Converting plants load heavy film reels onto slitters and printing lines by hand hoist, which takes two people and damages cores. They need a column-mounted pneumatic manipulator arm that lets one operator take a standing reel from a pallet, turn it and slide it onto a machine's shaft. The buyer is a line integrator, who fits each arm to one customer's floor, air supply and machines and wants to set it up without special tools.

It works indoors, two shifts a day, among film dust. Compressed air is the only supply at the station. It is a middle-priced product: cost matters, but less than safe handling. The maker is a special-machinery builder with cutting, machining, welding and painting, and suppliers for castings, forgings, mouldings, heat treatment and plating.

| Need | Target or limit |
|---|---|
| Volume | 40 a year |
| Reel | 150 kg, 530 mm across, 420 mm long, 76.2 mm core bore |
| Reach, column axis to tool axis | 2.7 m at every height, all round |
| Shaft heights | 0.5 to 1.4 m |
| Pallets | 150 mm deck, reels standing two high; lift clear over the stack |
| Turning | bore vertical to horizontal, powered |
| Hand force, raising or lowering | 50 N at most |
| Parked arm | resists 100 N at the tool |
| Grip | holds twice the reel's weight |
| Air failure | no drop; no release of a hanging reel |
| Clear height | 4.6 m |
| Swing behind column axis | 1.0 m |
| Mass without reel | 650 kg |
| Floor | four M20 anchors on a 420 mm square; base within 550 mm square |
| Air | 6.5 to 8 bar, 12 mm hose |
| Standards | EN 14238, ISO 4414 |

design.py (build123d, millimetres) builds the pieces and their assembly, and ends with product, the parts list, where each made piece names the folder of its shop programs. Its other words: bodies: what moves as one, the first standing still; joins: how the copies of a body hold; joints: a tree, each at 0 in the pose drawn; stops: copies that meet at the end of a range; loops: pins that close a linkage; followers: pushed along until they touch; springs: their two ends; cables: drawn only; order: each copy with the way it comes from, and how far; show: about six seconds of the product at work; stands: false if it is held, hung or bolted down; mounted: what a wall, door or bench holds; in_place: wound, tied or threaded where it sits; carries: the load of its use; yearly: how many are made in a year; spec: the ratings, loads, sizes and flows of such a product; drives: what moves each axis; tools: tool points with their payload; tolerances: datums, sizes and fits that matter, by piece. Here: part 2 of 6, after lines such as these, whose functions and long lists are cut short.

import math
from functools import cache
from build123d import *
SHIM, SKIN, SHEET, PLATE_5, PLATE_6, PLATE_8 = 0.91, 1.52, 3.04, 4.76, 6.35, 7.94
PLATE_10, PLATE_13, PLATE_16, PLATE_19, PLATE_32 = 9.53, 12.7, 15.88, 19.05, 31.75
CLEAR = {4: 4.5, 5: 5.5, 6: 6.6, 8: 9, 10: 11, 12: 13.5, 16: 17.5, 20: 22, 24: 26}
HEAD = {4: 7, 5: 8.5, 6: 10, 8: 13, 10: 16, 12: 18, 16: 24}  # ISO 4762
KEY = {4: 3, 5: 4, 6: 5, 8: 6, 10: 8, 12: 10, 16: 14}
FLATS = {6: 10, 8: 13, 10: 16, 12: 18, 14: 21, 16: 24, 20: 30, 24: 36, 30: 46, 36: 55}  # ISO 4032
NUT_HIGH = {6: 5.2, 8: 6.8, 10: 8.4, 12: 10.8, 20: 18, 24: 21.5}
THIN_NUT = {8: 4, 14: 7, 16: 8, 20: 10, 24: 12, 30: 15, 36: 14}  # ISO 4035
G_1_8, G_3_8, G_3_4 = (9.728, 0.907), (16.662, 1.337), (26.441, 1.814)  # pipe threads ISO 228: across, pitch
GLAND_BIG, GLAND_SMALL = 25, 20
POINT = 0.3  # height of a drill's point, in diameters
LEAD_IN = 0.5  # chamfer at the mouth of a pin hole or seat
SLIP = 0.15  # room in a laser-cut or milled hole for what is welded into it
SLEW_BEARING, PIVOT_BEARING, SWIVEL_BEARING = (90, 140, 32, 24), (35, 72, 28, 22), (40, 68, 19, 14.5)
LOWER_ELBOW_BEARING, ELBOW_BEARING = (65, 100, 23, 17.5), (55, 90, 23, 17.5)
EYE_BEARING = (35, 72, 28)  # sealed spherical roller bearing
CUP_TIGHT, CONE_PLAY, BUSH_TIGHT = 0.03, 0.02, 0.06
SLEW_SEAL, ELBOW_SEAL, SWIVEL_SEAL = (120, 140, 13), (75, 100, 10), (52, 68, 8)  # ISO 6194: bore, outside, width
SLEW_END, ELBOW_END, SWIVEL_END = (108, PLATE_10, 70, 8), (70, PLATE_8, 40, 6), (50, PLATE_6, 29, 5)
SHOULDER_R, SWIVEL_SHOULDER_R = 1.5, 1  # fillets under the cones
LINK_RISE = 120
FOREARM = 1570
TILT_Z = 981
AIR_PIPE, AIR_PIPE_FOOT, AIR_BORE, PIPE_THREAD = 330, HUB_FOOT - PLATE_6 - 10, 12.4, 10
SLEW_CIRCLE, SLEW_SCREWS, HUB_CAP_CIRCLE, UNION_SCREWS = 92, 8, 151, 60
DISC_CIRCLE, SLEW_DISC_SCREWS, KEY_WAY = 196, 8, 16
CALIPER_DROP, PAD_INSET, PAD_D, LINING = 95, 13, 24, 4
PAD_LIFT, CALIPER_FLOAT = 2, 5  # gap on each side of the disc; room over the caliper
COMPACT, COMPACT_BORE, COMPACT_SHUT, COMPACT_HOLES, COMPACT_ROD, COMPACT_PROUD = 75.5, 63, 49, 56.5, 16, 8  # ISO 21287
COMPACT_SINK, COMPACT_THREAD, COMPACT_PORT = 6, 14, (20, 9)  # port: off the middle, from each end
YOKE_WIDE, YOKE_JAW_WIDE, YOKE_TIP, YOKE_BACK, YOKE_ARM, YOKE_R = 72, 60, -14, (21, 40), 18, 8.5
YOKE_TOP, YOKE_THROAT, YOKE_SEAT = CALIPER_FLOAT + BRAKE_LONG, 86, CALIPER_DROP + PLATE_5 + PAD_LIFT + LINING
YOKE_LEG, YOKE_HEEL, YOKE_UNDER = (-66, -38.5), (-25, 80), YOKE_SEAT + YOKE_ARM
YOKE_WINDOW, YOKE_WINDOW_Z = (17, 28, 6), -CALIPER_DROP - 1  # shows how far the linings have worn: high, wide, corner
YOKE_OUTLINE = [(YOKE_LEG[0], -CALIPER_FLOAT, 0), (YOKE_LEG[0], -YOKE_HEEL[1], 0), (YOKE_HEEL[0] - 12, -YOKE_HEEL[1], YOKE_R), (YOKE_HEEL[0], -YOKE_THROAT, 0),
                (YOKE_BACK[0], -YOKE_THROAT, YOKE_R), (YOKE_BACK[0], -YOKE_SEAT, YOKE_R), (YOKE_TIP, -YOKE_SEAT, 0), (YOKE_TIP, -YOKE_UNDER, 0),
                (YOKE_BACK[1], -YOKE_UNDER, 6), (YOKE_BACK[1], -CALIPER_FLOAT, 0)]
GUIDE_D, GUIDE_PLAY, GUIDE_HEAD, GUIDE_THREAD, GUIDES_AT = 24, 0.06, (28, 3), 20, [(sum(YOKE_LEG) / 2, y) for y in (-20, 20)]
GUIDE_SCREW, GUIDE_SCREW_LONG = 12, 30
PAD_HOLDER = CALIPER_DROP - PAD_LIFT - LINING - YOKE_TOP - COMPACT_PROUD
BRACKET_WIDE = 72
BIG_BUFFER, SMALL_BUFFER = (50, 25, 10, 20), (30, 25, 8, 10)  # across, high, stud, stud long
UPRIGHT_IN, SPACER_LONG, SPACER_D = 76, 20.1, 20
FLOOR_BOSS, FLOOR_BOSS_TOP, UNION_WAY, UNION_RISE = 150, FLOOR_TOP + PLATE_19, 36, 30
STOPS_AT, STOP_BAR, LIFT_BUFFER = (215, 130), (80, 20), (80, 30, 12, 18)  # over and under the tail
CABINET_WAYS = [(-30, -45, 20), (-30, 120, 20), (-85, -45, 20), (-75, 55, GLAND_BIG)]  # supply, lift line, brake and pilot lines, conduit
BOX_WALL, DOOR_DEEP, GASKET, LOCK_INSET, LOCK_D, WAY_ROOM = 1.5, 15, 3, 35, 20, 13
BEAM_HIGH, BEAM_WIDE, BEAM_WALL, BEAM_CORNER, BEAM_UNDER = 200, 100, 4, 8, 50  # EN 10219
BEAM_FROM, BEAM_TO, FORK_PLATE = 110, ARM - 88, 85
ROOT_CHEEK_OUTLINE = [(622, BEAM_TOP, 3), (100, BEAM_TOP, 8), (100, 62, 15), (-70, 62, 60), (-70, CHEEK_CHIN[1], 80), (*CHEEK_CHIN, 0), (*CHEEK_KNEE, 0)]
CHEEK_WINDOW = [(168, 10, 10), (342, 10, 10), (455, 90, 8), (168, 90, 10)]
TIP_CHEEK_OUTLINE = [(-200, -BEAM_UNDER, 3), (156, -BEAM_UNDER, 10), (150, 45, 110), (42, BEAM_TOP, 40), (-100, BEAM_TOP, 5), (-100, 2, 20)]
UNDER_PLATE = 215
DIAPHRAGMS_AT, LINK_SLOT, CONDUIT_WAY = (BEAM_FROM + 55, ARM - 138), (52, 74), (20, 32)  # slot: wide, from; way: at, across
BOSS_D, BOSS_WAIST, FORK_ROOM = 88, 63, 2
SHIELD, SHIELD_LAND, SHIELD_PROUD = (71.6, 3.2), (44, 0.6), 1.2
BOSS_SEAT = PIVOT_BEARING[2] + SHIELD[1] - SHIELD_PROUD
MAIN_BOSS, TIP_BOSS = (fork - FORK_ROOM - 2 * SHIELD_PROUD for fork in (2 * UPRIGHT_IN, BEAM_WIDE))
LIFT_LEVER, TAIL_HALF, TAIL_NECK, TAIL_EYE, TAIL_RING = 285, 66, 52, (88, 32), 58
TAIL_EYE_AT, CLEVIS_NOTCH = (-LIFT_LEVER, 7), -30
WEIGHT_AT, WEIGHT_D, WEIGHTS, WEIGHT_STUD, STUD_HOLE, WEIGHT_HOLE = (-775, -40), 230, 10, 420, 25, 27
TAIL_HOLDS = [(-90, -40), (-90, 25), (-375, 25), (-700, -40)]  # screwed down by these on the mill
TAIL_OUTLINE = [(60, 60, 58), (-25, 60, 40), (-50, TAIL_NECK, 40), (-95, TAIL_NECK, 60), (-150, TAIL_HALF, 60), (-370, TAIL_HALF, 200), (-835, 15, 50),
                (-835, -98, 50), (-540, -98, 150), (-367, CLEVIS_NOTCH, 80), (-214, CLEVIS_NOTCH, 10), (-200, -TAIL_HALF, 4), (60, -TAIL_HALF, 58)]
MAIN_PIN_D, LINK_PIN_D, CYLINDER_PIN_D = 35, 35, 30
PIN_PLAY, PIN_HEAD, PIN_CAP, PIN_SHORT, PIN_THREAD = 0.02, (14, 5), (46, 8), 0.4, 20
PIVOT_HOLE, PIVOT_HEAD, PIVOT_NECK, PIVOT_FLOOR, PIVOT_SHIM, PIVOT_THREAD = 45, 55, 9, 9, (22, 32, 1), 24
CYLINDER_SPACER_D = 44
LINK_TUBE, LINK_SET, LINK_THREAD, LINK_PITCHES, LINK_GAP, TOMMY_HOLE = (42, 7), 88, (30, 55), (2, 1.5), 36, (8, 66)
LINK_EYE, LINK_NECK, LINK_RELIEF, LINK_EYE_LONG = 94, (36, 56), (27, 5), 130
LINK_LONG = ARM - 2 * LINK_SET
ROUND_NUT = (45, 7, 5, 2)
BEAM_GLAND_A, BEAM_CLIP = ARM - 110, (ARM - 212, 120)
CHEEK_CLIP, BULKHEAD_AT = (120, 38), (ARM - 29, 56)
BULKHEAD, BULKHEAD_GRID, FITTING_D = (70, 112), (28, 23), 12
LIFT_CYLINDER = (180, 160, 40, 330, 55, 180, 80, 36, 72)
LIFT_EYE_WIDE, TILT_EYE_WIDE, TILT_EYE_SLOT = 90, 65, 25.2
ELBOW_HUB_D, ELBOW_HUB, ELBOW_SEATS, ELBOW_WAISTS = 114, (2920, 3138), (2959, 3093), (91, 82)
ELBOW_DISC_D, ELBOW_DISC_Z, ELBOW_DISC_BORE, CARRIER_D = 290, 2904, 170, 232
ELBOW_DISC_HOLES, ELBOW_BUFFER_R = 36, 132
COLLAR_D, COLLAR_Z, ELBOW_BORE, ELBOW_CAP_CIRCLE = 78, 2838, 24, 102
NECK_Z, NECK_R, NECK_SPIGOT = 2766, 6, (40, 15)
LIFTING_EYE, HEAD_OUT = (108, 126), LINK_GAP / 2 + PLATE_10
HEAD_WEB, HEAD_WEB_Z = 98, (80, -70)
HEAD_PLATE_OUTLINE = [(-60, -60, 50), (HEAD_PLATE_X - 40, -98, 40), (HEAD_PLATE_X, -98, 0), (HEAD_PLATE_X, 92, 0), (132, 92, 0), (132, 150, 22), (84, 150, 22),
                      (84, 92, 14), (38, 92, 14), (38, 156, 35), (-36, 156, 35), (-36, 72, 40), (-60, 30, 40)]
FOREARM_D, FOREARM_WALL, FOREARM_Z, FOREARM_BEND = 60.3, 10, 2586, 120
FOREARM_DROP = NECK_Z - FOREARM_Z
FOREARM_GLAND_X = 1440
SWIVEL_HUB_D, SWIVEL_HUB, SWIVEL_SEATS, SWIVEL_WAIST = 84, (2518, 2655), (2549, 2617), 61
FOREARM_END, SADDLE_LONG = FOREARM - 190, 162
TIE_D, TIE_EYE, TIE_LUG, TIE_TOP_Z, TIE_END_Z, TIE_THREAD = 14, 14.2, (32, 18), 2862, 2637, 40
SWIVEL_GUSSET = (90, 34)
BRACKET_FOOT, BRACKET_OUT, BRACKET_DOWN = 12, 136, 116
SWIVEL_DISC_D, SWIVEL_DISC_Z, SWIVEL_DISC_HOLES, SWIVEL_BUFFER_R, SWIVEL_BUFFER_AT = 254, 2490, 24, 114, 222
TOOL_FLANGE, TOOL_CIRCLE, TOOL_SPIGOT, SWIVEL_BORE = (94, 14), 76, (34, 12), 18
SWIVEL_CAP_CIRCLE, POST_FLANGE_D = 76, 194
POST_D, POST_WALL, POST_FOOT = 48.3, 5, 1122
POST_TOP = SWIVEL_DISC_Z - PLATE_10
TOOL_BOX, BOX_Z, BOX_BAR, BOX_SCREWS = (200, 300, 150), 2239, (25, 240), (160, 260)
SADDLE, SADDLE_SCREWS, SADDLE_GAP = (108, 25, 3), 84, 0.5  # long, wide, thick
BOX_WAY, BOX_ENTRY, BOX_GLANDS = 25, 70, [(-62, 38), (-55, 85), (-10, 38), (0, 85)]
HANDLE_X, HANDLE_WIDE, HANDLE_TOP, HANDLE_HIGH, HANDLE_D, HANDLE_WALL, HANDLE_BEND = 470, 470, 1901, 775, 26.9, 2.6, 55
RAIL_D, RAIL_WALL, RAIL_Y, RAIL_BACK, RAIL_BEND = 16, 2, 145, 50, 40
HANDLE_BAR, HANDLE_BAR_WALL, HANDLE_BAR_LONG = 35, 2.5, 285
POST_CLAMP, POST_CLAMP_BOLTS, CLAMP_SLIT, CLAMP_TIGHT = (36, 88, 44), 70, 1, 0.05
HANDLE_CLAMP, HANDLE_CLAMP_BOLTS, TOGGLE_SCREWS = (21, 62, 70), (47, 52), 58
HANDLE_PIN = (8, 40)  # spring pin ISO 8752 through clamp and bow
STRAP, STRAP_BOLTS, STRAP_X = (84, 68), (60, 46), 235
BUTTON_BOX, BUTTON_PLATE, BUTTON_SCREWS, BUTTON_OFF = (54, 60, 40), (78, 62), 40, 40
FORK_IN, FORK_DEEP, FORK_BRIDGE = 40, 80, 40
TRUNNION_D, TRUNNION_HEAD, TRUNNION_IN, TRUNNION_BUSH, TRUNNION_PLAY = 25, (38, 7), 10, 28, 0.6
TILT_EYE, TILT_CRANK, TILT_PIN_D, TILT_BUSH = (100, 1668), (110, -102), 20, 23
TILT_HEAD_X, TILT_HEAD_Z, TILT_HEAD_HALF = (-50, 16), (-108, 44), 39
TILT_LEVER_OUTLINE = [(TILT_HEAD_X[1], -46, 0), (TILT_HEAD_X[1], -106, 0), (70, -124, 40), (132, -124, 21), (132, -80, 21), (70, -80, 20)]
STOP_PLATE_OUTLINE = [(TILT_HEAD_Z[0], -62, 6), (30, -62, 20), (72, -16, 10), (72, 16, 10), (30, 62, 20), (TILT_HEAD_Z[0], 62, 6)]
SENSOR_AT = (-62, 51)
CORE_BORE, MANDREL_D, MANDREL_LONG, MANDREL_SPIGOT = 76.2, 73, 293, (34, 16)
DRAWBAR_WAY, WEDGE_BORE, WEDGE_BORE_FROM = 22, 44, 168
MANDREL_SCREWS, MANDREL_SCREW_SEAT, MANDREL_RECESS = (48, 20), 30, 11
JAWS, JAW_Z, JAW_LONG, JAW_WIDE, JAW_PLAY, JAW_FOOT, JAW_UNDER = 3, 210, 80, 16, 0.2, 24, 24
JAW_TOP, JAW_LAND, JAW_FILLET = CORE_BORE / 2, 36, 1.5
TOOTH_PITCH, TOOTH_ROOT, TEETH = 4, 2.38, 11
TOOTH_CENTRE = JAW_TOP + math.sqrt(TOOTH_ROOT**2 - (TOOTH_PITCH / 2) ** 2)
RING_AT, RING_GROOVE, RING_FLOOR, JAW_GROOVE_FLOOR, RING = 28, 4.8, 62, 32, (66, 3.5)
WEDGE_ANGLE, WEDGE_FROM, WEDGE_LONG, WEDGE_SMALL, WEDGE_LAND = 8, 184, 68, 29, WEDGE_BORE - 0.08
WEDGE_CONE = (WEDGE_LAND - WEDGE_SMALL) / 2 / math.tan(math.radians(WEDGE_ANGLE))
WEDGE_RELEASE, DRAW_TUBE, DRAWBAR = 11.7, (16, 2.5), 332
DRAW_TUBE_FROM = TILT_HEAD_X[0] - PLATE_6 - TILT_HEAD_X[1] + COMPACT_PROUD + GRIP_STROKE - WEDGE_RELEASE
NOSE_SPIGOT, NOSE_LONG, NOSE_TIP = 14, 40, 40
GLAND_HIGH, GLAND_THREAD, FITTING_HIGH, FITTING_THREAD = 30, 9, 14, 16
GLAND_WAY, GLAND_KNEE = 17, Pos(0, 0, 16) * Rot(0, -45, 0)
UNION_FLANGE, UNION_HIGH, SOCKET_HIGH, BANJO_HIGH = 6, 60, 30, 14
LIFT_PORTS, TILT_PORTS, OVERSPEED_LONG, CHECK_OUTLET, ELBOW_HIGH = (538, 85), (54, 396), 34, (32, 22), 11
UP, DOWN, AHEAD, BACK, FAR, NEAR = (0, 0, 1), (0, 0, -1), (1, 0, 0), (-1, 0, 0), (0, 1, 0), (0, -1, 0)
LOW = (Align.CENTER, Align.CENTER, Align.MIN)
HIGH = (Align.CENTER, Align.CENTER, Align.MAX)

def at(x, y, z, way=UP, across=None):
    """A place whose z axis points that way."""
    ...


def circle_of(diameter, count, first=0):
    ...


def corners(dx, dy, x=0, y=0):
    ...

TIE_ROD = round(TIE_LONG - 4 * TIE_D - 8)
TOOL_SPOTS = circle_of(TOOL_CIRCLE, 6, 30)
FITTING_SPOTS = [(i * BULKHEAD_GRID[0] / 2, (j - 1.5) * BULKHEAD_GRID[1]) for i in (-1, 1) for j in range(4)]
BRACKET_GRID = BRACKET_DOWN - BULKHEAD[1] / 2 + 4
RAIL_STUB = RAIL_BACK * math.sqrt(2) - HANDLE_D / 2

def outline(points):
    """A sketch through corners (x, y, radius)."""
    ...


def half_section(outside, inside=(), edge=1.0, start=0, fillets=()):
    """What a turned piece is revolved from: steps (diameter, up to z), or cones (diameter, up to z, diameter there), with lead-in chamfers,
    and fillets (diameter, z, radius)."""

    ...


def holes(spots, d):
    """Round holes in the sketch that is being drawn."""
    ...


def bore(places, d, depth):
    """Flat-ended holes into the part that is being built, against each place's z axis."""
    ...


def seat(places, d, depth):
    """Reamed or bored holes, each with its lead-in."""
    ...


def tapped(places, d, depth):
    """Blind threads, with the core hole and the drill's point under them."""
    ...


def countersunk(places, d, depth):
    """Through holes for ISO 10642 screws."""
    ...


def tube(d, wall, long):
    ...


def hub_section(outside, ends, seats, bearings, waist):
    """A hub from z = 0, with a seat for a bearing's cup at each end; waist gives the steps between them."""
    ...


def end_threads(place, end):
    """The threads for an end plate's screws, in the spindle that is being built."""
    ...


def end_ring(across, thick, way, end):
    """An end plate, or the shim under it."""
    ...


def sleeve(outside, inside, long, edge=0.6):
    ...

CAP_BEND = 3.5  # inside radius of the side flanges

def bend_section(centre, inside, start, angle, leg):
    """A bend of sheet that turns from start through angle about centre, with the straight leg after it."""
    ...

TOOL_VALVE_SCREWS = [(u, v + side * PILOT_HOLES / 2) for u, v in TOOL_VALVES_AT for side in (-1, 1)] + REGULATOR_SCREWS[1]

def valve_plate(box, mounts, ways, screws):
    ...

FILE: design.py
@cache
def make_pivot_cap():
    """Slides in the fork's far side and bears on the bearings' shield; z = 0 is the floor of its socket."""
    deep = PLATE_10 + FORK_ROOM
    with BuildPart() as part:
        revolve(half_section([(PIVOT_HOLE - PIN_PLAY, PIVOT_FLOOR)], [(MAIN_PIN_D, 0), (0, PIVOT_FLOOR)], 0.5, -deep), Axis.Z)
        countersunk([at(0, 0, PIVOT_FLOOR)], 12, PIVOT_FLOOR)
    return part.part


@cache
def make_bearing_shield():
    """Its land bears on a bearing's inner ring, and its rim lies in the mouth of the boss or eye, where it stays until the pin is in."""
    with BuildPart() as part:
        revolve(half_section([SHIELD_LAND, SHIELD], [(MAIN_PIN_D + 0.2, SHIELD[1])], 0.4), Axis.Z)
    return part.part


@cache
def make_cylinder_spacer():
    return sleeve(CYLINDER_SPACER_D, CYLINDER_PIN_D + 0.2, UPRIGHT_IN - LIFT_EYE_WIDE / 2 - 0.3)


# ---------------------------------------------------------------- brake calipers
@cache
def make_caliper_yoke():
    """Its leg slides on the posts, its upper arm carries the cylinder and guides the pad, and its narrower jaw reaches under the disc."""
    with BuildPart() as part:
        extrude(Plane.XZ * outline(YOKE_OUTLINE), YOKE_WIDE / 2, both=True)
        with Locations((YOKE_LEG[1], 0, -YOKE_TOP)):
            Box(2 * COMPACT, YOKE_WIDE, YOKE_TOP, align=(Align.MIN, Align.CENTER, Align.MIN), mode=Mode.SUBTRACT)
        with Locations(*[(0, y * (YOKE_WIDE + YOKE_JAW_WIDE) / 4, -YOKE_THROAT) for y in (-1, 1)]):
            Box(2 * COMPACT, (YOKE_WIDE - YOKE_JAW_WIDE) / 2, YOKE_SEAT, align=HIGH, mode=Mode.SUBTRACT)
        with BuildSketch(at(0, 0, YOKE_WINDOW_Z, AHEAD)):
            RectangleRounded(*YOKE_WINDOW)
        extrude(amount=YOKE_BACK[1], mode=Mode.SUBTRACT)
        seat([at(x, y, -CALIPER_FLOAT) for x, y in GUIDES_AT], GUIDE_D, YOKE_HEEL[1])
        seat([at(0, 0, -YOKE_TOP)], PAD_D, YOKE_THROAT - YOKE_TOP)
        tapped([at(x, y, -YOKE_TOP) for x, y in corners(COMPACT_HOLES, COMPACT_HOLES)], 6, COMPACT_THREAD)
    return part.part


@cache
def make_guide_post():
    """It hangs from the caliper's bracket, and the yoke rests on its head."""
    with BuildPart() as part:
        revolve(half_section([(GUIDE_HEAD[0], -YOKE_HEEL[1]), (GUIDE_D - GUIDE_PLAY, 0)], edge=0.5, start=-YOKE_HEEL[1] - GUIDE_HEAD[1]), Axis.Z)
        tapped([at(0, 0, 0)], GUIDE_SCREW, GUIDE_THREAD)
    return part.part


@cache
def make_pad_holder():
    with BuildPart() as part:
        revolve(half_section([(PAD_D - GUIDE_PLAY, PAD_HOLDER), (7.6, PAD_HOLDER + 3), (10, PAD_HOLDER + 14)], edge=0.8), Axis.Z)
    return part.part


def caliper_bracket(hub_d, disc_d):
    centre = disc_d / 2 - PAD_INSET
    root = math.sqrt(hub_d**2 - BRACKET_WIDE**2) / 2 + 4
    with BuildPart() as part:
        with BuildSketch():
            tip, half = centre + YOKE_BACK[1], BRACKET_WIDE / 2 + 2
            add(outline([(root, -half, 0), (tip, -half, 8), (tip, half, 8), (root, half, 0)]))
            Circle(hub_d / 2, mode=Mode.SUBTRACT)
            holes([(centre + x, y) for x, y in GUIDES_AT], CLEAR[GUIDE_SCREW])
        extrude(amount=PLATE_13)
    return part.part


@cache
def make_elbow_bracket():
    return caliper_bracket(ELBOW_HUB_D, ELBOW_DISC_D)


@cache
def make_swivel_bracket():
    return caliper_bracket(SWIVEL_HUB_D, SWIVEL_DISC_D)


# ---------------------------------------------------------------- main arm
@cache
def make_arm_tube():
    with BuildPart() as part:
        with BuildSketch(Plane.YZ.offset(BEAM_FROM)):
            with Locations((0, BEAM_HIGH / 2 - BEAM_UNDER)):
                RectangleRounded(BEAM_WIDE, BEAM_HIGH, BEAM_CORNER)
                RectangleRounded(BEAM_WIDE - 2 * BEAM_WALL, BEAM_HIGH - 2 * BEAM_WALL, BEAM_CORNER - BEAM_WALL, mode=Mode.SUBTRACT)
        extrude(amount=BEAM_TO - BEAM_FROM)
        bore([at(BEAM_GLAND_A, 0, -BEAM_UNDER, DOWN)], GLAND_BIG, BEAM_WALL)
        bore([at(BEAM_CLIP[0], -BEAM_WIDE / 2, BEAM_CLIP[1], NEAR)], 4, BEAM_WALL)
    return part.part


@cache
def make_diaphragm():
    """Keeps the arm's section square under the forearm's torque; the levelling link with its round nut and the conduit pass through it."""
    inside = 2 * BEAM_WALL + SLIP
    with BuildPart() as part:
        with BuildSketch():
            with Locations((BEAM_HIGH / 2 - BEAM_UNDER, 0)):
                RectangleRounded(BEAM_HIGH - inside, BEAM_WIDE - inside, BEAM_CORNER - BEAM_WALL)
            with Locations((LINK_SLOT[1] + BEAM_HIGH / 2, 0)):
                SlotOverall(BEAM_HIGH, LINK_SLOT[0], mode=Mode.SUBTRACT)
            holes([(CONDUIT_WAY[0], 0)], CONDUIT_WAY[1])
        extrude(amount=PLATE_8)
    return part.part


@cache
def make_root_cheek():
    with BuildPart() as part:
        with BuildSketch():
            add(outline(ROOT_CHEEK_OUTLINE))
            add(outline(CHEEK_WINDOW), mode=Mode.SUBTRACT)
            Circle(BOSS_D / 2 + SLIP, mode=Mode.SUBTRACT)
        extrude(amount=PLATE_10)
    return part.part


@cache
def make_under_plate():
    with BuildPart() as part:
        Box(UNDER_PLATE, BEAM_WIDE, PLATE_5, align=(Align.MIN, Align.CENTER, Align.MIN))
    return part.part


def pivot_boss(long):
    with BuildPart() as part:
        revolve(hub_section([(BOSS_D, long)], (0, long), (BOSS_SEAT, long - BOSS_SEAT), 2 * [PIVOT_BEARING], [(BOSS_WAIST, long - BOSS_SEAT)]), Axis.Z)
    return part.part


@cache
def make_main_boss():
    return pivot_boss(MAIN_BOSS)


@cache
def make_tip_boss():
    return pivot_boss(TIP_BOSS)


@cache
def make_tail_plate():
    with BuildPart() as part:
        with BuildSketch():
            add(outline(TAIL_OUTLINE))
            with Locations(TAIL_EYE_AT):
                Circle(TAIL_RING)
            Circle(BOSS_D / 2 + SLIP, mode=Mode.SUBTRACT)
            holes([TAIL_EYE_AT], TAIL_EYE[0] + 2 * SLIP)
            holes([WEIGHT_AT], STUD_HOLE)
            holes(TAIL_HOLDS, CLEAR[6])
        extrude(amount=PLATE_16)
    return part.part


@cache
def make_tail_eye():
    return sleeve(TAIL_EYE[0], EYE_BEARING[1] - CUP_TIGHT, TAIL_EYE[1], LEAD_IN)


@cache
def make_striker_pad():
    """Welded on the tail's edge, so that the whole face of a buffer bears."""
    with BuildPart() as part:
        with BuildSketch():
            RectangleRounded(LIFT_BUFFER[0], LIFT_BUFFER[0], 25)
        extrude(amount=PLATE_10)
    return part.part


@cache
def make_counterweight():
    with BuildPart() as part:
        with BuildSketch():
            Circle(WEIGHT_D / 2)
            Circle(WEIGHT_HOLE / 2, mode=Mode.SUBTRACT)
        extrude(amount=PLATE_16)
    return part.part


@cache
def make_tip_cheek():
    with BuildPart() as part:
        with BuildSketch():
            add(outline(TIP_CHEEK_OUTLINE))
            holes([CHEEK_CLIP], 4)
        extrude(amount=PLATE_10)
        seat([at(0, 0, PLATE_10)], PIVOT_HOLE, PLATE_10)
    return part.part


@cache
def make_fork_plate():
    """Joins the tip cheeks into a fork, which is bored before it is welded on the arm's tube."""
    with BuildPart() as part:
        Box(FORK_PLATE, BEAM_WIDE, PLATE_8, align=(Align.MIN, Align.CENTER, Align.MIN))
    return part.part


@cache
def make_bulkhead_plate():
    wide, high = BULKHEAD[0] / 2, BULKHEAD[1] / 2
    with BuildPart() as part:
        with BuildSketch():
            add(outline([(-wide, -high, 0), (wide, -high, 12), (wide, high, 12), (-wide, high, 0)]))
            holes(FITTING_SPOTS, FITTING_D)
        extrude(amount=PLATE_5)
    return part.part


@cache
def make_link_tube():
    with BuildPart() as part:
        add(tube(*LINK_TUBE, LINK_LONG))
        bore([at(0, 0, 0, DOWN), at(0, 0, LINK_LONG)], *LINK_THREAD)
        bore([at(-LINK_TUBE[0] / 2, 0, TOMMY_HOLE[1], BACK)], TOMMY_HOLE[0], LINK_TUBE[0])
    return part.part


def link_eye_outline(shank):
    """The eye as it is cut from plate, its shank along +y up to there."""
    with BuildSketch() as sketch:
        Circle(LINK_EYE / 2)
        Rectangle(LINK_NECK[0], shank, align=(Align.CENTER, Align.MIN))
        fillet(sketch.vertices().filter_by_position(Axis.Y, 1, LINK_EYE / 2), 12)
    return sketch.sketch


@cache
def make_link_eye():
    """The bearing's axis is y, and the threaded shank points to +z."""
    relief = LINK_NECK[1] + LINK_RELIEF[1]
    with BuildPart() as part:
        extrude(Plane.XZ * link_eye_outline(LINK_NECK[1]), PLATE_32 / 2, both=True)
        revolve(half_section([(LINK_RELIEF[0], relief), (LINK_THREAD[0], LINK_EYE_LONG - 1.5), (LINK_THREAD[0], LINK_EYE_LONG, LINK_THREAD[0] - 3)],
                             edge=3, start=LINK_NECK[1]), Axis.Z)
        seat([at(0, -PLATE_32 / 2, 0, NEAR)], EYE_BEARING[1] - CUP_TIGHT, PLATE_32)
    return part.part


# ---------------------------------------------------------------- elbow and forearm
def capped_hub(d, ends, seats, bearings, waist, circle, screw):
    long = ends[1] - ends[0]
    with BuildPart() as part:
        revolve(hub_section([(d, long)], ends, seats, bearings, waist), Axis.Z)
        tapped([at(x, y, long) for x, y in circle_of(circle, 4, 45)], screw, 2 * screw)
    return part.part


def hub_lid(d, circle, screw):
    with BuildPart() as part:
        with BuildSketch():
            Circle(d / 2)
            Circle(GLAND_BIG / 2, mode=Mode.SUBTRACT)
            holes(circle_of(circle, 4, 45), CLEAR[screw])
        extrude(amount=PLATE_5)
    return part.part


@cache
def make_elbow_hub():
    waist = list(zip(ELBOW_WAISTS, ((ELBOW_HUB[1] - ELBOW_HUB[0]) / 2, ELBOW_SEATS[1] - ELBOW_HUB[0])))
    return capped_hub(ELBOW_HUB_D, ELBOW_HUB, ELBOW_SEATS, (LOWER_ELBOW_BEARING, ELBOW_BEARING), waist, ELBOW_CAP_CIRCLE, 5)


@cache
def make_elbow_lid():
    return hub_lid(ELBOW_HUB_D, ELBOW_CAP_CIRCLE, 5)


@cache
def make_head_plate():
    with BuildPart() as part:
        with BuildSketch():
            add(outline(HEAD_PLATE_OUTLINE))
            Circle(BOSS_D / 2 + SLIP, mode=Mode.SUBTRACT)
            holes([LIFTING_EYE], CLEAR[8])
        extrude(amount=PLATE_10)
        seat([at(0, LINK_RISE, PLATE_10)], LINK_PIN_D, PLATE_10)
    return part.part


@cache
def make_head_web():
    """Two of them close the head plates into a box, which bears the forearm's torque."""
    with BuildPart() as part:
        Box(HEAD_WEB, LINK_GAP, PLATE_10, align=(Align.MAX, Align.CENTER, Align.CENTER))
    return part.part


@cache
def make_eye_spacer():
    return sleeve(SPACER_D, CLEAR[8], LINK_GAP)


@cache
def make_elbow_spindle():
    """z = 0 is the butt weld to the forearm, which the spigot backs; the weld is ground flush."""
    (lower, _, wide, _), upper = LOWER_ELBOW_BEARING, ELBOW_BEARING[0]
    collar, ledge, shoulder, seats, top = (z - NECK_Z for z in (
        COLLAR_Z, ELBOW_DISC_Z - PLATE_8, ELBOW_SEATS[0] - wide, ELBOW_SEATS[1], ELBOW_SEATS[1] + ELBOW_BEARING[2] - SHIM))
    outside = [(NECK_SPIGOT[0], 0), (FOREARM_D, collar), (COLLAR_D, ledge), (ELBOW_SEAL[0], shoulder), (lower - CONE_PLAY, shoulder + wide + 3),
               (lower - CONE_PLAY, seats - 3, upper - CONE_PLAY), (upper - CONE_PLAY, top)]
    fillets = [(FOREARM_D, collar, NECK_R), (lower, shoulder, SHOULDER_R)]
    with BuildPart() as part:
        revolve(half_section(outside, [(ELBOW_BORE, top)], 0.8, -NECK_SPIGOT[1], fillets), Axis.Z)
        end_threads(at(0, 0, top), ELBOW_END)
    return part.part


@cache
def make_elbow_end_plate():
    return end_ring(*ELBOW_END[:2], ELBOW_BORE, ELBOW_END)


@cache
def make_elbow_shim():
    return end_ring(ELBOW_BEARING[0] - 1, SHIM, ELBOW_BORE, ELBOW_END)


@cache
def make_disc_carrier():
    with BuildPart() as part:
        with BuildSketch():
            Circle(CARRIER_D / 2)
            Circle(ELBOW_SEAL[0] / 2 + SLIP, mode=Mode.SUBTRACT)
            holes([(-ELBOW_BUFFER_R, 0)], BIG_BUFFER[0] + 4)
            holes(circle_of(DISC_CIRCLE, 6, 30), 6)
        extrude(amount=PLATE_8)
    return part.part


@cache
def make_elbow_disc():
    with BuildPart() as part:
        with BuildSketch():
            Circle(ELBOW_DISC_D / 2)
            Circle(ELBOW_DISC_BORE / 2, mode=Mode.SUBTRACT)
            holes(circle_of(2 * ELBOW_BUFFER_R, ELBOW_DISC_HOLES), CLEAR[10])
            holes(circle_of(DISC_CIRCLE, 6, 30), CLEAR[6])
        extrude(amount=PLATE_5)
    return part.part


@cache
def make_forearm():
    with BuildPart() as part:
        with BuildSketch(Plane.XY.offset(FOREARM_BEND)) as section:
            Circle(FOREARM_D / 2)
            Circle(FOREARM_D / 2 - FOREARM_WALL, mode=Mode.SUBTRACT)
        revolve(axis=Axis((FOREARM_BEND, 0, FOREARM_BEND), NEAR), revolution_arc=90)
        extrude(section.sketch, FOREARM_DROP - FOREARM_BEND)
        extrude(at(FOREARM_BEND, 0, 0, AHEAD, DOWN) * section.sketch_local, FOREARM_END - FOREARM_BEND)
    return part.part


@cache
def make_forearm_saddle():
    # The forearm's coped end is a piece of its own, so that the swivel hub is bored on a short weldment; it is butt-welded on and ground flush
    with BuildPart() as part:
        add(at(0, 0, 0, AHEAD) * tube(FOREARM_D, FOREARM_WALL, SADDLE_LONG))
        with Locations((FOREARM - FOREARM_END, 0, 0)):
            Cylinder(SWIVEL_HUB_D / 2, 2 * FOREARM_D, mode=Mode.SUBTRACT)
        bore([at(FOREARM_GLAND_X - FOREARM_END, -FOREARM_D / 2, 0, NEAR)], GLAND_BIG, FOREARM_D / 2)
    return part.part


@cache
def make_tie_lug():
    reach, half = TIE_LUG
    with BuildPart() as part:
        with BuildSketch():
            add(outline([(0, -half, 0), (reach + half, -half, half - 1), (reach + half, half, half - 1), (0, half, 0)]))
        extrude(amount=PLATE_13)
        seat([at(reach, 0, PLATE_13)], TIE_EYE, PLATE_13)
    return part.part


@cache
def make_tie_rod():
    with BuildPart() as part:
        Cylinder(TIE_D / 2, TIE_ROD, align=LOW)
        chamfer(part.edges().filter_by(GeomType.CIRCLE), 0.5)
    return part.part


@cache
def make_swivel_hub():
    return capped_hub(SWIVEL_HUB_D, SWIVEL_HUB, SWIVEL_SEATS, 2 * [SWIVEL_BEARING], [(SWIVEL_WAIST, SWIVEL_SEATS[1] - SWIVEL_HUB[0])], SWIVEL_CAP_CIRCLE, 4)


@cache
def make_swivel_lid():
    return hub_lid(SWIVEL_HUB_D + 2, SWIVEL_CAP_CIRCLE, 4)


@cache
def make_swivel_gusset():
    long, high = SWIVEL_GUSSET
    with BuildPart() as part:
        extrude(outline([(0, 0, 0), (-long, 0, 0), (-long, -5, 0), (-8, -high, 0), (0, -high, 0)]), PLATE_8)
    return part.part


@cache
def make_bulkhead_bracket():
    """Its foot lies on z = 0, and its leg hangs down at -y."""
    fold_y, half = SHEET + CAP_BEND - BRACKET_OUT, BULKHEAD[0] / 2
    with BuildPart() as part:
        with Locations((0, fold_y, 0)):
            Box(2 * half, BRACKET_FOOT - fold_y, SHEET, align=(Align.CENTER, Align.MIN, Align.MIN))
        extrude(Plane.YZ * bend_section((fold_y, -CAP_BEND), CAP_BEND, 90, 90, BRACKET_DOWN - CAP_BEND), half, both=True)
        bore([at(x, -BRACKET_OUT, z - BRACKET_GRID, NEAR) for x, z in FITTING_SPOTS], FITTING_D, SHEET)
    return part.part


# ---------------------------------------------------------------- post and handle
@cache
def make_swivel_spindle():
    d, _, wide, _ = SWIVEL_BEARING
    shoulder, top = (z - SWIVEL_DISC_Z - PLATE_5 for z in (SWIVEL_SEATS[0] - wide, SWIVEL_SEATS[1] + wide - SHIM))
    outside = [(TOOL_SPIGOT[0], 0), TOOL_FLANGE, (SWIVEL_SEAL[0], shoulder), (d - CONE_PLAY, top)]
    with BuildPart() as part:
        revolve(half_section(outside, [(SWIVEL_BORE, top)], 0.8, -TOOL_SPIGOT[1], [(d, shoulder, SWIVEL_SHOULDER_R)]), Axis.Z)
        bore([at(x, y, TOOL_FLANGE[1]) for x, y in TOOL_SPOTS], 8, TOOL_FLANGE[1])
        end_threads(at(0, 0, top), SWIVEL_END)
    return part.part


@cache
def make_swivel_end_plate():
    return end_ring(*SWIVEL_END[:2], SWIVEL_BORE, SWIVEL_END)


@cache
def make_swivel_shim():
    return end_ring(SWIVEL_BEARING[0] - 1, SHIM, SWIVEL_BORE, SWIVEL_END)


@cache
def make_swivel_disc():
    with BuildPart() as part:
        with BuildSketch():
            Circle(SWIVEL_DISC_D / 2)
            Circle(TOOL_SPIGOT[0] / 2 + 0.2, mode=Mode.SUBTRACT)
            holes(circle_of(2 * SWIVEL_BUFFER_R, SWIVEL_DISC_HOLES, SWIVEL_BUFFER_AT), CLEAR[8])
            holes(TOOL_SPOTS, CLEAR[8])
        extrude(amount=PLATE_5)
    return part.part


@cache
def make_post_flange():
    with BuildPart() as part:
        with BuildSketch():
            Circle(POST_FLANGE_D / 2)
            Circle(TOOL_SPIGOT[0] / 2 + 0.2, mode=Mode.SUBTRACT)
            holes(TOOL_SPOTS, CLEAR[8])
        extrude(amount=PLATE_10)
    return part.part


@cache
def make_post():
    with BuildPart() as part:
        add(tube(POST_D, POST_WALL, POST_TOP - POST_FOOT))
        bore([at(POST_D / 2, 0, BOX_Z + BOX_ENTRY - POST_FOOT, AHEAD)], BOX_WAY, POST_D / 2)
    return part.part


@cache
def make_box_bar():
    with BuildPart() as part:
        Box(BOX_BAR[0], BOX_BAR[1], BOX_BAR[0])
        bore([at(BOX_BAR[0] / 2, y * BOX_SCREWS[0] / 2, 0, AHEAD) for y in (-1, 1)], CLEAR[8], BOX_BAR[0])
        tapped([at(-BOX_BAR[0] / 2, y * SADDLE_SCREWS / 2, 0, BACK) for y in (-1, 1)], 8, 15)
        tapped([at(0, y * BOX_BAR[1] / 2, 0, (0, y, 0)) for y in (-1, 1)], 8, 16)
    return part.part


@cache
def make_tool_box_plate():
    return valve_plate(TOOL_BOX, corners(*BOX_SCREWS), [(0, BOX_ENTRY, BOX_WAY)], TOOL_VALVE_SCREWS)


@cache
def make_cylinder_lug():
    x, foot = TILT_EYE[0], POST_D / 2
    with BuildPart() as part:
        with BuildSketch():
            add(outline([(foot, -19, 0), (x + 19, -19, 18), (x + 19, 19, 18), (x - 25, 19, 30), (foot, 48, 0)]))
        extrude(amount=PLATE_19)
        seat([at(x, 0, PLATE_19)], TILT_BUSH, PLATE_19)
    return part.part


@cache
def make_fork_bridge():
    with BuildPart() as part:
        Box(FORK_DEEP, 2 * FORK_IN, FORK_BRIDGE, align=HIGH)
        bore([at(0, 0, 0)], 12, FORK_BRIDGE)  # vents and drains the post
        tapped([at(FORK_DEEP / 2, 0, -FORK_BRIDGE / 2, AHEAD)], 8, 14)
    return part.part


@cache
def make_fork_cheek():
    half, top = FORK_DEEP / 2, POST_FOOT - TILT_Z
    with BuildPart() as part:
        with BuildSketch():
            with BuildLine():
                Polyline((-half, 0), (-half, top), (half, top), (half, 0))
                ThreePointArc((half, 0), (0, -half), (-half, 0))
            make_face()
        extrude(amount=PLATE_19)
        seat([at(0, 0, PLATE_19)], TRUNNION_BUSH, PLATE_19)
    return part.part


@cache
def make_post_clamp():
    """One half, on the +x side of the post; its screw goes into the other half's thread."""
    deep, wide, high = POST_CLAMP
    with BuildPart() as part:
        with BuildSketch():
            with Locations((CLAMP_SLIT, 0)):
                Rectangle(deep, wide, align=(Align.MIN, Align.CENTER))
            Circle((POST_D - CLAMP_TIGHT) / 2, mode=Mode.SUBTRACT)
        extrude(amount=high / 2, both=True)
        bore([at(CLAMP_SLIT + deep, -POST_CLAMP_BOLTS / 2, 0, AHEAD)], CLEAR[8], deep)
        tapped([at(CLAMP_SLIT, POST_CLAMP_BOLTS / 2, 0, BACK)], 8, 16)
    return part.part

@cache
def make_handle_clamp():
    """One half, on the +x side of the handle's top bar."""
    deep, wide, high = HANDLE_CLAMP
    with BuildPart() as part:
        with BuildSketch(Plane.XZ):
            with Locations((CLAMP_SLIT, 0)):
                Rectangle(deep, high, align=(Align.MIN, Align.CENTER))
            Circle((HANDLE_D - CLAMP_TIGHT) / 2, mode=Mode.SUBTRACT)
        extrude(amount=wide / 2, both=True)
        bore([at(CLAMP_SLIT + deep, y, z, AHEAD) for y, z in corners(*HANDLE_CLAMP_BOLTS) if y < 0], CLEAR[6], deep)
        tapped([at(CLAMP_SLIT, y, z, BACK) for y, z in corners(*HANDLE_CLAMP_BOLTS) if y > 0], 6, 14)
        tapped([at(CLAMP_SLIT + deep, 0, z * TOGGLE_SCREWS / 2, AHEAD) for z in (-1, 1)], 4, 9)
        bore([at(CLAMP_SLIT + deep, 0, 0, AHEAD)], HANDLE_PIN[0], deep)
    return part.part


@cache
def make_handle_bar():
    with BuildPart() as part:
        with BuildSketch(Plane.YZ):
            RectangleRounded(HANDLE_BAR, HANDLE_BAR, 2 * HANDLE_BAR_WALL)
            RectangleRounded(HANDLE_BAR - 2 * HANDLE_BAR_WALL, HANDLE_BAR - 2 * HANDLE_BAR_WALL, HANDLE_BAR_WALL, mode=Mode.SUBTRACT)
        extrude(amount=HANDLE_BAR_LONG)
    return part.part


@cache
def make_strap_plate():
    with BuildPart() as part:
        with BuildSketch():
            RectangleRounded(*STRAP, 5)
            holes(corners(*STRAP_BOLTS), CLEAR[6])
        extrude(amount=PLATE_6)
    return part.part


def bent_tube(points, radius, d, wall):
    with BuildPart() as part:
        with BuildLine() as path:
            FilletPolyline(*points, radius=radius)
        with BuildSketch(Plane(points[0], z_dir=Vector(points[1]) - Vector(points[0]))):
            Circle(d / 2)
            Circle(d / 2 - wall, mode=Mode.SUBTRACT)
        sweep(path=path.wire())
    return part.part


HANDLE_PATH = [(0, -HANDLE_WIDE / 2, 0), (0, -HANDLE_WIDE / 2, HANDLE_HIGH / 2), (0, HANDLE_WIDE / 2, HANDLE_HIGH / 2), (0, HANDLE_WIDE / 2, 0)]
RAIL_END = (RAIL_STUB / math.sqrt(2), HANDLE_HIGH / 2 - RAIL_BACK + RAIL_STUB / math.sqrt(2))
RAIL_PATH = [(RAIL_END[0], 0, -RAIL_END[1]), (0, 0, RAIL_BACK - HANDLE_HIGH / 2), (0, 0, HANDLE_HIGH / 2 - RAIL_BACK), (RAIL_END[0], 0, RAIL_END[1])]


@cache
def make_handle_bow():
    """Two of them are welded end to end into the handle's loop; the lower one's pin hole vents and drains it."""
    with BuildPart() as part:
        add(bent_tube(HANDLE_PATH, HANDLE_BEND, HANDLE_D, HANDLE_WALL))
        bore([at(HANDLE_D / 2, 0, HANDLE_HIGH / 2, AHEAD)], HANDLE_PIN[0], HANDLE_D)
    return part.part


@cache
def make_handle_rail():
    return bent_tube(RAIL_PATH, RAIL_BEND, RAIL_D, RAIL_WALL)


@cache
def make_button_plate():
    with BuildPart() as part:
        with BuildSketch():
            with Locations((-RAIL_D / 2, 0)):
                RectangleRounded(*BUTTON_PLATE, 4, align=(Align.MIN, Align.CENTER))
            holes([(BUTTON_OFF, y * BUTTON_SCREWS / 2) for y in (-1, 1)], CLEAR[4])
        extrude(amount=SHEET / 2, both=True)
    return part.part


# ---------------------------------------------------------------- tilt head and core gripper
@cache
def make_tilt_head():
    (front, rear), (under, top) = TILT_HEAD_X, TILT_HEAD_Z
    screws = [at(rear, y, z, AHEAD) for z, y in corners(*MANDREL_SCREWS)]
    sides = [at(0, y * TILT_HEAD_HALF, 0, (0, y, 0)) for y in (-1, 1)]
    with BuildPart() as part:
        with Locations((front, 0, under)):
            Box(rear - front, 2 * TILT_HEAD_HALF, top - under, align=(Align.MIN, Align.CENTER, Align.MIN))
        bore([at(rear, 0, 0, AHEAD)], DRAWBAR_WAY, rear - front)
        seat([at(front, 0, 0, BACK)], MANDREL_SPIGOT[0], MANDREL_RECESS)
        bore(screws, CLEAR[8], rear - front)
        bore(screws, HEAD[8] + 1, rear - front - MANDREL_SCREW_SEAT)
        tapped([at(rear, y, z, AHEAD) for y, z in corners(COMPACT_HOLES, COMPACT_HOLES)], 6, COMPACT_THREAD)
        seat(sides, TRUNNION_D, TRUNNION_IN)
        bore(sides, 10, TILT_HEAD_HALF)
    return part.part


@cache
def make_tilt_lever():
    with BuildPart() as part:
        extrude(outline(TILT_LEVER_OUTLINE), PLATE_19)
        seat([at(*TILT_CRANK, PLATE_19)], TILT_BUSH, PLATE_19)
    return part.part


TRUNNION_LONG = TRUNNION_IN + FORK_IN - TILT_HEAD_HALF + PLATE_19 + TRUNNION_PLAY


@cache
def make_trunnion():
    top = TRUNNION_LONG + TRUNNION_HEAD[1]
    with BuildPart() as part:
        revolve(half_section([(TRUNNION_D - 0.04, TRUNNION_LONG), (TRUNNION_HEAD[0], top)]), Axis.Z)
        countersunk([at(0, 0, top)], 10, top)
    return part.part


@cache
def make_stop_plate():
    with BuildPart() as part:
        with BuildSketch():
            add(outline(STOP_PLATE_OUTLINE))
            Circle(MANDREL_SPIGOT[0] / 2 + 0.2, mode=Mode.SUBTRACT)
            holes(corners(*MANDREL_SCREWS), CLEAR[8])
            holes([SENSOR_AT], 12)
        extrude(amount=PLATE_6)
    return part.part


JAW_PLACES = [Rot(0, 0, 360 * k / JAWS) for k in range(JAWS)]
NOSE_SCREW_SEAT = MANDREL_D / 2 - 6.5


@cache
def make_mandrel():
    outside = [(MANDREL_SPIGOT[0] - 0.04, 0), (MANDREL_D, MANDREL_LONG)]
    inside = [(DRAWBAR_WAY, WEDGE_BORE_FROM - 3 * POINT), (DRAWBAR_WAY, WEDGE_BORE_FROM, DRAWBAR_WAY + 3), (WEDGE_BORE, MANDREL_LONG)]
    screws = [turn * at(MANDREL_D / 2, 0, MANDREL_LONG - NOSE_SPIGOT / 2, AHEAD) for turn in JAW_PLACES]
    with BuildPart() as part:
        revolve(half_section(outside, inside, 0.8, -MANDREL_SPIGOT[1]), Axis.Z)
        with BuildSketch(Plane.XZ):
            with Locations(*[(RING_FLOOR / 2, JAW_Z + side * RING_AT) for side in (-1, 1)]):
                Rectangle(MANDREL_D / 2, RING_GROOVE, align=(Align.MIN, Align.CENTER))
        revolve(axis=Axis.Z, mode=Mode.SUBTRACT)
        with BuildSketch(*[turn * at(0, 0, JAW_Z, AHEAD) for turn in JAW_PLACES]):
            SlotOverall(JAW_LONG, JAW_WIDE)
        extrude(amount=MANDREL_D, mode=Mode.SUBTRACT)
        tapped([at(x, y, 0, DOWN) for x, y in corners(*MANDREL_SCREWS)], 8, 17)
        bore(screws, CLEAR[4], MANDREL_D / 2)
        bore(screws, HEAD[4] + 0.5, MANDREL_D / 2 - NOSE_SCREW_SEAT)
    return part.part


def wedge_radius(z):
    return WEDGE_SMALL / 2 + (z - WEDGE_FROM) * math.tan(math.radians(WEDGE_ANGLE))


@cache
def make_wedge():
    with BuildPart() as part:
        revolve(half_section([(WEDGE_SMALL, WEDGE_CONE, WEDGE_LAND), (WEDGE_LAND, WEDGE_LONG)], [(CLEAR[10], WEDGE_LONG)]), Axis.Z)
    return part.part


@cache
def make_draw_tube():
    return tube(*DRAW_TUBE, WEDGE_FROM - DRAW_TUBE_FROM)


@cache
def make_jaw():
    """x runs along the mandrel from the jaw's middle, z outward from the mandrel's axis."""
    half, foot, teeth = JAW_LONG / 2, JAW_FOOT / 2, TEETH * TOOTH_PITCH / 2
    ramp = [(x, wedge_radius(JAW_Z + x), 0) for x in (-foot, foot)]
    top = [(half, JAW_LAND, 0), (teeth, JAW_LAND, 0), (teeth, TOOTH_CENTRE, 0), (-teeth, TOOTH_CENTRE, 0), (-teeth, JAW_LAND, 0), (-half, JAW_LAND, 0)]
    shape = [(-half, JAW_UNDER, 0), (-foot, JAW_UNDER, JAW_FILLET), *ramp, (foot, JAW_UNDER, JAW_FILLET), (half, JAW_UNDER, 0), *top]
    with BuildPart() as part:
        with BuildSketch():
            SlotOverall(JAW_LONG - JAW_PLAY, JAW_WIDE - JAW_PLAY)
        extrude(amount=TOOTH_CENTRE)
        extrude(Plane.XZ * outline(shape), JAW_WIDE, both=True, mode=Mode.INTERSECT)
        with BuildSketch(Plane.XZ):
            with Locations(*[(side * RING_AT, JAW_GROOVE_FLOOR + JAW_TOP / 2) for side in (-1, 1)]):
                SlotOverall(JAW_TOP, RING_GROOVE, rotation=90)
        extrude(amount=JAW_WIDE, both=True, mode=Mode.SUBTRACT)
        with BuildSketch(Plane.XY), Locations((0, TOOTH_CENTRE)):
            Rectangle(2 * teeth, 2 * TOOTH_ROOT, align=(Align.CENTER, Align.MIN))
            with GridLocations(TOOTH_PITCH, 0, TEETH + 1, 1):
                Circle(TOOTH_ROOT)
        revolve(axis=Axis.X, revolution_arc=180, mode=Mode.SUBTRACT)
    return part.part


@cache
def make_nose():
    outside = [(WEDGE_BORE - 0.15, 0), (MANDREL_D, 12), (MANDREL_D, NOSE_LONG, NOSE_TIP)]
    with BuildPart() as part:
        revolve(half_section(outside, edge=0.8, start=-NOSE_SPIGOT), Axis.Z)
        tapped([turn * at(WEDGE_BORE / 2, 0, -NOSE_SPIGOT / 2, AHEAD) for turn in JAW_PLACES], 4, 10)
    return part.part


# ---------------------------------------------------------------- bought parts
def hexagon(flats, high, z=0, mode=Mode.ADD):
    """A hexagon prism on the part that is being built."""
    with BuildSketch(Plane.XY.offset(z)) as sketch:
        RegularPolygon(flats / 2, 6, major_radius=False)
    extrude(sketch.sketch, high, mode=mode)


@cache
def make_screw(kind, d, long):
    with BuildPart() as part:
        if kind == "ISO4762":
            revolve(half_section([(d, 0), (HEAD[d], d)], edge=0.08 * d, start=-long), Axis.Z)
            hexagon(KEY[d], d, 0.45 * d, Mode.SUBTRACT)
        elif kind == "ISO7380":
            across, high = {4: (7.6, 2.2), 5: (9.5, 2.75), 6: (10.5, 3.3), 8: (14, 4.4), 10: (17.5, 5.5), 12: (21, 6.6)}[d]
            revolve(half_section([(d, 0), (across, 0.15 * high), (across, 0.55 * high, 0.8 * across), (0.8 * across, high, 0.42 * across)], edge=0.5,
                                 start=-long), Axis.Z)
            hexagon(KEY[d] - (1 if d < 10 else 2), d, 0.3 * high, Mode.SUBTRACT)
        elif kind == "ISO10642":
            revolve(half_section([(d, -0.62 * d), (d, 0, 2.24 * d)], edge=0.08 * d, start=-long), Axis.Z)
            hexagon(0.6 * d, d, -0.44 * d, Mode.SUBTRACT)
        elif kind == "ISO4017":
            Cylinder(d / 2, long, align=HIGH)
            hexagon(FLATS[d], 0.625 * d)
        else:
            Cylinder(d / 2, long, align=HIGH)
    return part.part


@cache
def make_nut(d, thin=False):
    with BuildPart() as part:
        hexagon(FLATS[d], (THIN_NUT if thin else NUT_HIGH)[d])
        Cylinder(d / 2, d, align=LOW, mode=Mode.SUBTRACT)
    return part.part


@cache
def make_round_nut():
    across, high, wide, deep = ROUND_NUT
    with BuildPart() as part:
        with BuildSketch():
            Circle(across / 2)
            Circle(LINK_THREAD[0] / 2, mode=Mode.SUBTRACT)
            with PolarLocations(across / 2, 4):
                Rectangle(2 * deep, wide, mode=Mode.SUBTRACT)
        extrude(amount=high)
    return part.part


@cache
def make_nylon_nut():
    with BuildPart() as part:
        hexagon(FLATS[10], NUT_HIGH[10])
        Cylinder(7.5, NUT_HIGH[10] + 3, align=LOW)
        Cylinder(5, NUT_HIGH[10] + 3, align=LOW, mode=Mode.SUBTRACT)
    return part.part


@cache
def make_ring(inside, outside, high):
    """Washers, bushes, linings, the air pipe and the reel."""
    with BuildPart() as part:
        Cylinder(outside / 2, high, align=LOW)
        if inside:
            Cylinder(inside / 2, high, align=LOW, mode=Mode.SUBTRACT)
    return part.part


def race(bearing):
    """Diameters of the cone on which the two rings meet, at the cup's back and front."""
    d, outside, _, cup = bearing
    small = d + 0.55 * (outside - d)
    return small, small + 0.4 * cup


@cache
def make_cup(bearing):
    small, large = race(bearing)
    with BuildPart() as part:
        revolve(half_section([(bearing[1], bearing[3])], [(small + 0.1, bearing[3], large + 0.1)]), Axis.Z)
    return part.part


@cache
def make_cone(bearing):
    """The inner ring with its rollers."""
    (small, large), (d, _, wide, cup) = race(bearing), bearing
    with BuildPart() as part:
        revolve(half_section([(small, cup, large), (large, wide, small)], [(d, wide)], SHOULDER_R), Axis.Z)
    return part.part


@cache
def make_seal(seal):
    d, outside, wide = seal
    with BuildPart() as part:
        revolve(half_section([(outside, wide)], [(d + 3, wide / 2, d), (d, 0.6 * wide), (d, wide, d + 3)]), Axis.Z)
    return part.part


@cache
def make_buffer(size):
    d, high, stud, long = size
    with BuildPart() as part:
        revolve(half_section([(d, 0), (stud, long)], start=-high), Axis.Z)
    return part.part


@cache
def make_level():
    with BuildPart() as part:
        revolve(half_section([(40, 6), (32, 10, 24)]), Axis.Z)
    return part.part


@cache
def make_gland(d, way):
    with BuildPart() as part:
        revolve(half_section([(d, 0), (d + 4, 24), (d + 4, GLAND_HIGH, d + 1)], edge=0.6, start=-GLAND_THREAD), Axis.Z)
        hexagon(d + 5, 7)
        bore([at(0, 0, GLAND_HIGH)], way, GLAND_HIGH + GLAND_THREAD)
    return part.part


@cache
def make_angle_gland():
    with BuildPart() as part:
        with Locations((0, 0, -GLAND_THREAD)):
            Cylinder(GLAND_BIG / 2, GLAND_THREAD + GLAND_KNEE.position.Z, align=LOW)
        hexagon(GLAND_BIG + 5, 5)
        with Locations(GLAND_KNEE):
            Sphere(GLAND_BIG / 2 + 2.4)
            Cylinder(GLAND_BIG / 2 + 2, GLAND_HIGH, align=LOW)
            Sphere(GLAND_WAY / 2 + 0.5, mode=Mode.SUBTRACT)
            Cylinder(GLAND_WAY / 2, GLAND_HIGH, align=LOW, mode=Mode.SUBTRACT)
        bore([Pos(GLAND_KNEE.position)], GLAND_WAY, GLAND_HIGH)
    return part.part


@cache
def make_gland_nut(d):
    with BuildPart() as part:
        hexagon(d + 6, 6)
        Cylinder(d / 2, 6, align=LOW, mode=Mode.SUBTRACT)
    return part.part


@cache
def make_grommet():
    hole = CABINET_WAYS[0][2]
    with BuildPart() as part:
        revolve(half_section([(hole + 5, -PLATE_5), (hole, 0), (hole + 3, 2.5, hole - 1)], [(14, 2.5)], 0.5, -PLATE_5 - 2.5), Axis.Z)
    return part.part


@cache
def make_hose_bush():
    shank, catch = BOX_WAY - 0.2, -PLATE_5 - 0.3
    outside = [(shank, catch - 4), (shank, catch, BOX_WAY + 0.8), (shank, 0), (BOX_WAY + 6, 2)]
    with BuildPart() as part:
        revolve(half_section(outside, [(BOX_WAY - 3, 2)], 0.5, -PLATE_5 - BOX_WALL - BOX_BAR[0] - 8), Axis.Z)
        with Locations((0, 0, -1)):
            Box(2, 2 * BOX_WAY, 18, align=HIGH, mode=Mode.SUBTRACT)
    return part.part


@cache
def make_silencer():
    with BuildPart() as part:
        revolve(half_section([(G_3_8[0], 0), (22, 8), (20, 40, 14)], [(12, 34), (0, 40)], 0.5, -9), Axis.Z)
    return part.part


@cache
def make_fitting(d, thread, flats, way):
    """A straight push-in fitting."""
    with BuildPart() as part:
        revolve(half_section([(d, 0), (flats - 3, FITTING_HIGH)], edge=0.5, start=-thread), Axis.Z)
        hexagon(flats, 7)
        bore([at(0, 0, FITTING_HIGH)], way, FITTING_HIGH + thread)
    return part.part


@cache
def make_socket_fitting():
    with BuildPart() as part:
        revolve(half_section([(19, SOCKET_HIGH)], [(G_3_8[0], PIPE_THREAD + 2), (AIR_BORE, SOCKET_HIGH)], 0.4), Axis.Z)
        hexagon(22, PIPE_THREAD + 4)
        bore([at(0, 0, 0, DOWN)], G_3_8[0], PIPE_THREAD + 2)
        bore([at(0, 0, 0, DOWN)], AIR_BORE, SOCKET_HIGH)
    return part.part


UNION_FOOT = AIR_PIPE_FOOT + AIR_PIPE - PIPE_THREAD - FLOOR_BOSS_TOP - UNION_RISE


@cache
def make_union_stem():
    """z = 0 is the face of the union's flange; its hexagon stands above the heads of the spindle's screws."""
    with BuildPart() as part:
        with Locations((0, 0, -1)):
            Cylinder(8, 35, align=LOW)
        hexagon(22, -1 - UNION_FOOT, UNION_FOOT)
        bore([at(0, 0, UNION_FOOT, DOWN)], G_3_8[0], PIPE_THREAD)
        bore([at(0, 0, UNION_FOOT, DOWN)], AIR_BORE, UNION_HIGH)
    return part.part


@cache
def make_union_body():
    with BuildPart() as part:
        with BuildSketch():
            SlotCenterToCenter(UNION_SCREWS, 18)
            holes(circle_of(UNION_SCREWS, 2), CLEAR[5])
        extrude(amount=UNION_FLANGE)
        Cylinder(20, UNION_HIGH, align=LOW)
        bore([at(0, 0, 0, DOWN)], 16.06, 35)
        bore([at(0, 0, UNION_HIGH)], AIR_BORE, UNION_HIGH)
        bore([at(0, 0, UNION_HIGH)], G_3_8[0], PIPE_THREAD + 2)
    return part.part


@cache
def make_lift_barrel():
    side, piston, rod, stroke, foot, closed, _, _, _ = LIFT_CYLINDER
    top, cap = foot + closed + stroke, 55
    with BuildPart() as part:
        with BuildSketch(Plane.XZ):
            Circle(26)
            Rectangle(52, foot - 20, align=(Align.CENTER, Align.MIN))
            Circle(CYLINDER_PIN_D / 2 + 0.03, mode=Mode.SUBTRACT)
        extrude(amount=LIFT_EYE_WIDE / 2, both=True)
        for z, high in ((foot - 20, cap + 20), (top - cap, cap)):
            with BuildSketch(Plane.XY.offset(z)):
                RectangleRounded(side, side, 20)
            extrude(amount=high)
        with Locations((0, 0, foot + cap)):
            Cylinder(piston / 2 + 5, top - foot - 2 * cap, align=LOW)
            with GridLocations(140, 140, 2, 2):
                Cylinder(8, top - foot - 2 * cap, align=LOW)
        with Locations((0, 0, top)):
            Cylinder(32.5, 55, align=LOW)
        bore([at(0, 0, top + 55)], rod + 0.1, closed + stroke + 20)
        bore([at(side / 2, 0, z, AHEAD) for z in LIFT_PORTS], G_3_4[0], 16)
    return part.part


@cache
def make_overspeed_valve():
    with BuildPart() as part:
        Cylinder(G_3_4[0] / 2, 14, align=HIGH)
        hexagon(36, OVERSPEED_LONG)
        bore([at(0, 0, OVERSPEED_LONG)], G_3_4[0], 16)
        bore([at(0, 18, 9, FAR)], 4.4, 8)
    return part.part


@cache
def make_check_valve():
    """A banjo fitting, with its outlet toward +x and its pilot toward +y."""
    out, high = CHECK_OUTLET
    with BuildPart() as part:
        Cylinder(G_3_4[0] / 2, 14, align=HIGH)
        Cylinder(17, 45, align=LOW)
        with Locations(at(0, 0, high, AHEAD)):
            Cylinder(12, out, align=LOW)
        bore([at(out, 0, high, AHEAD)], G_3_8[0], 12)
        bore([at(0, 17, high, FAR)], 4.4, 8)
    return part.part
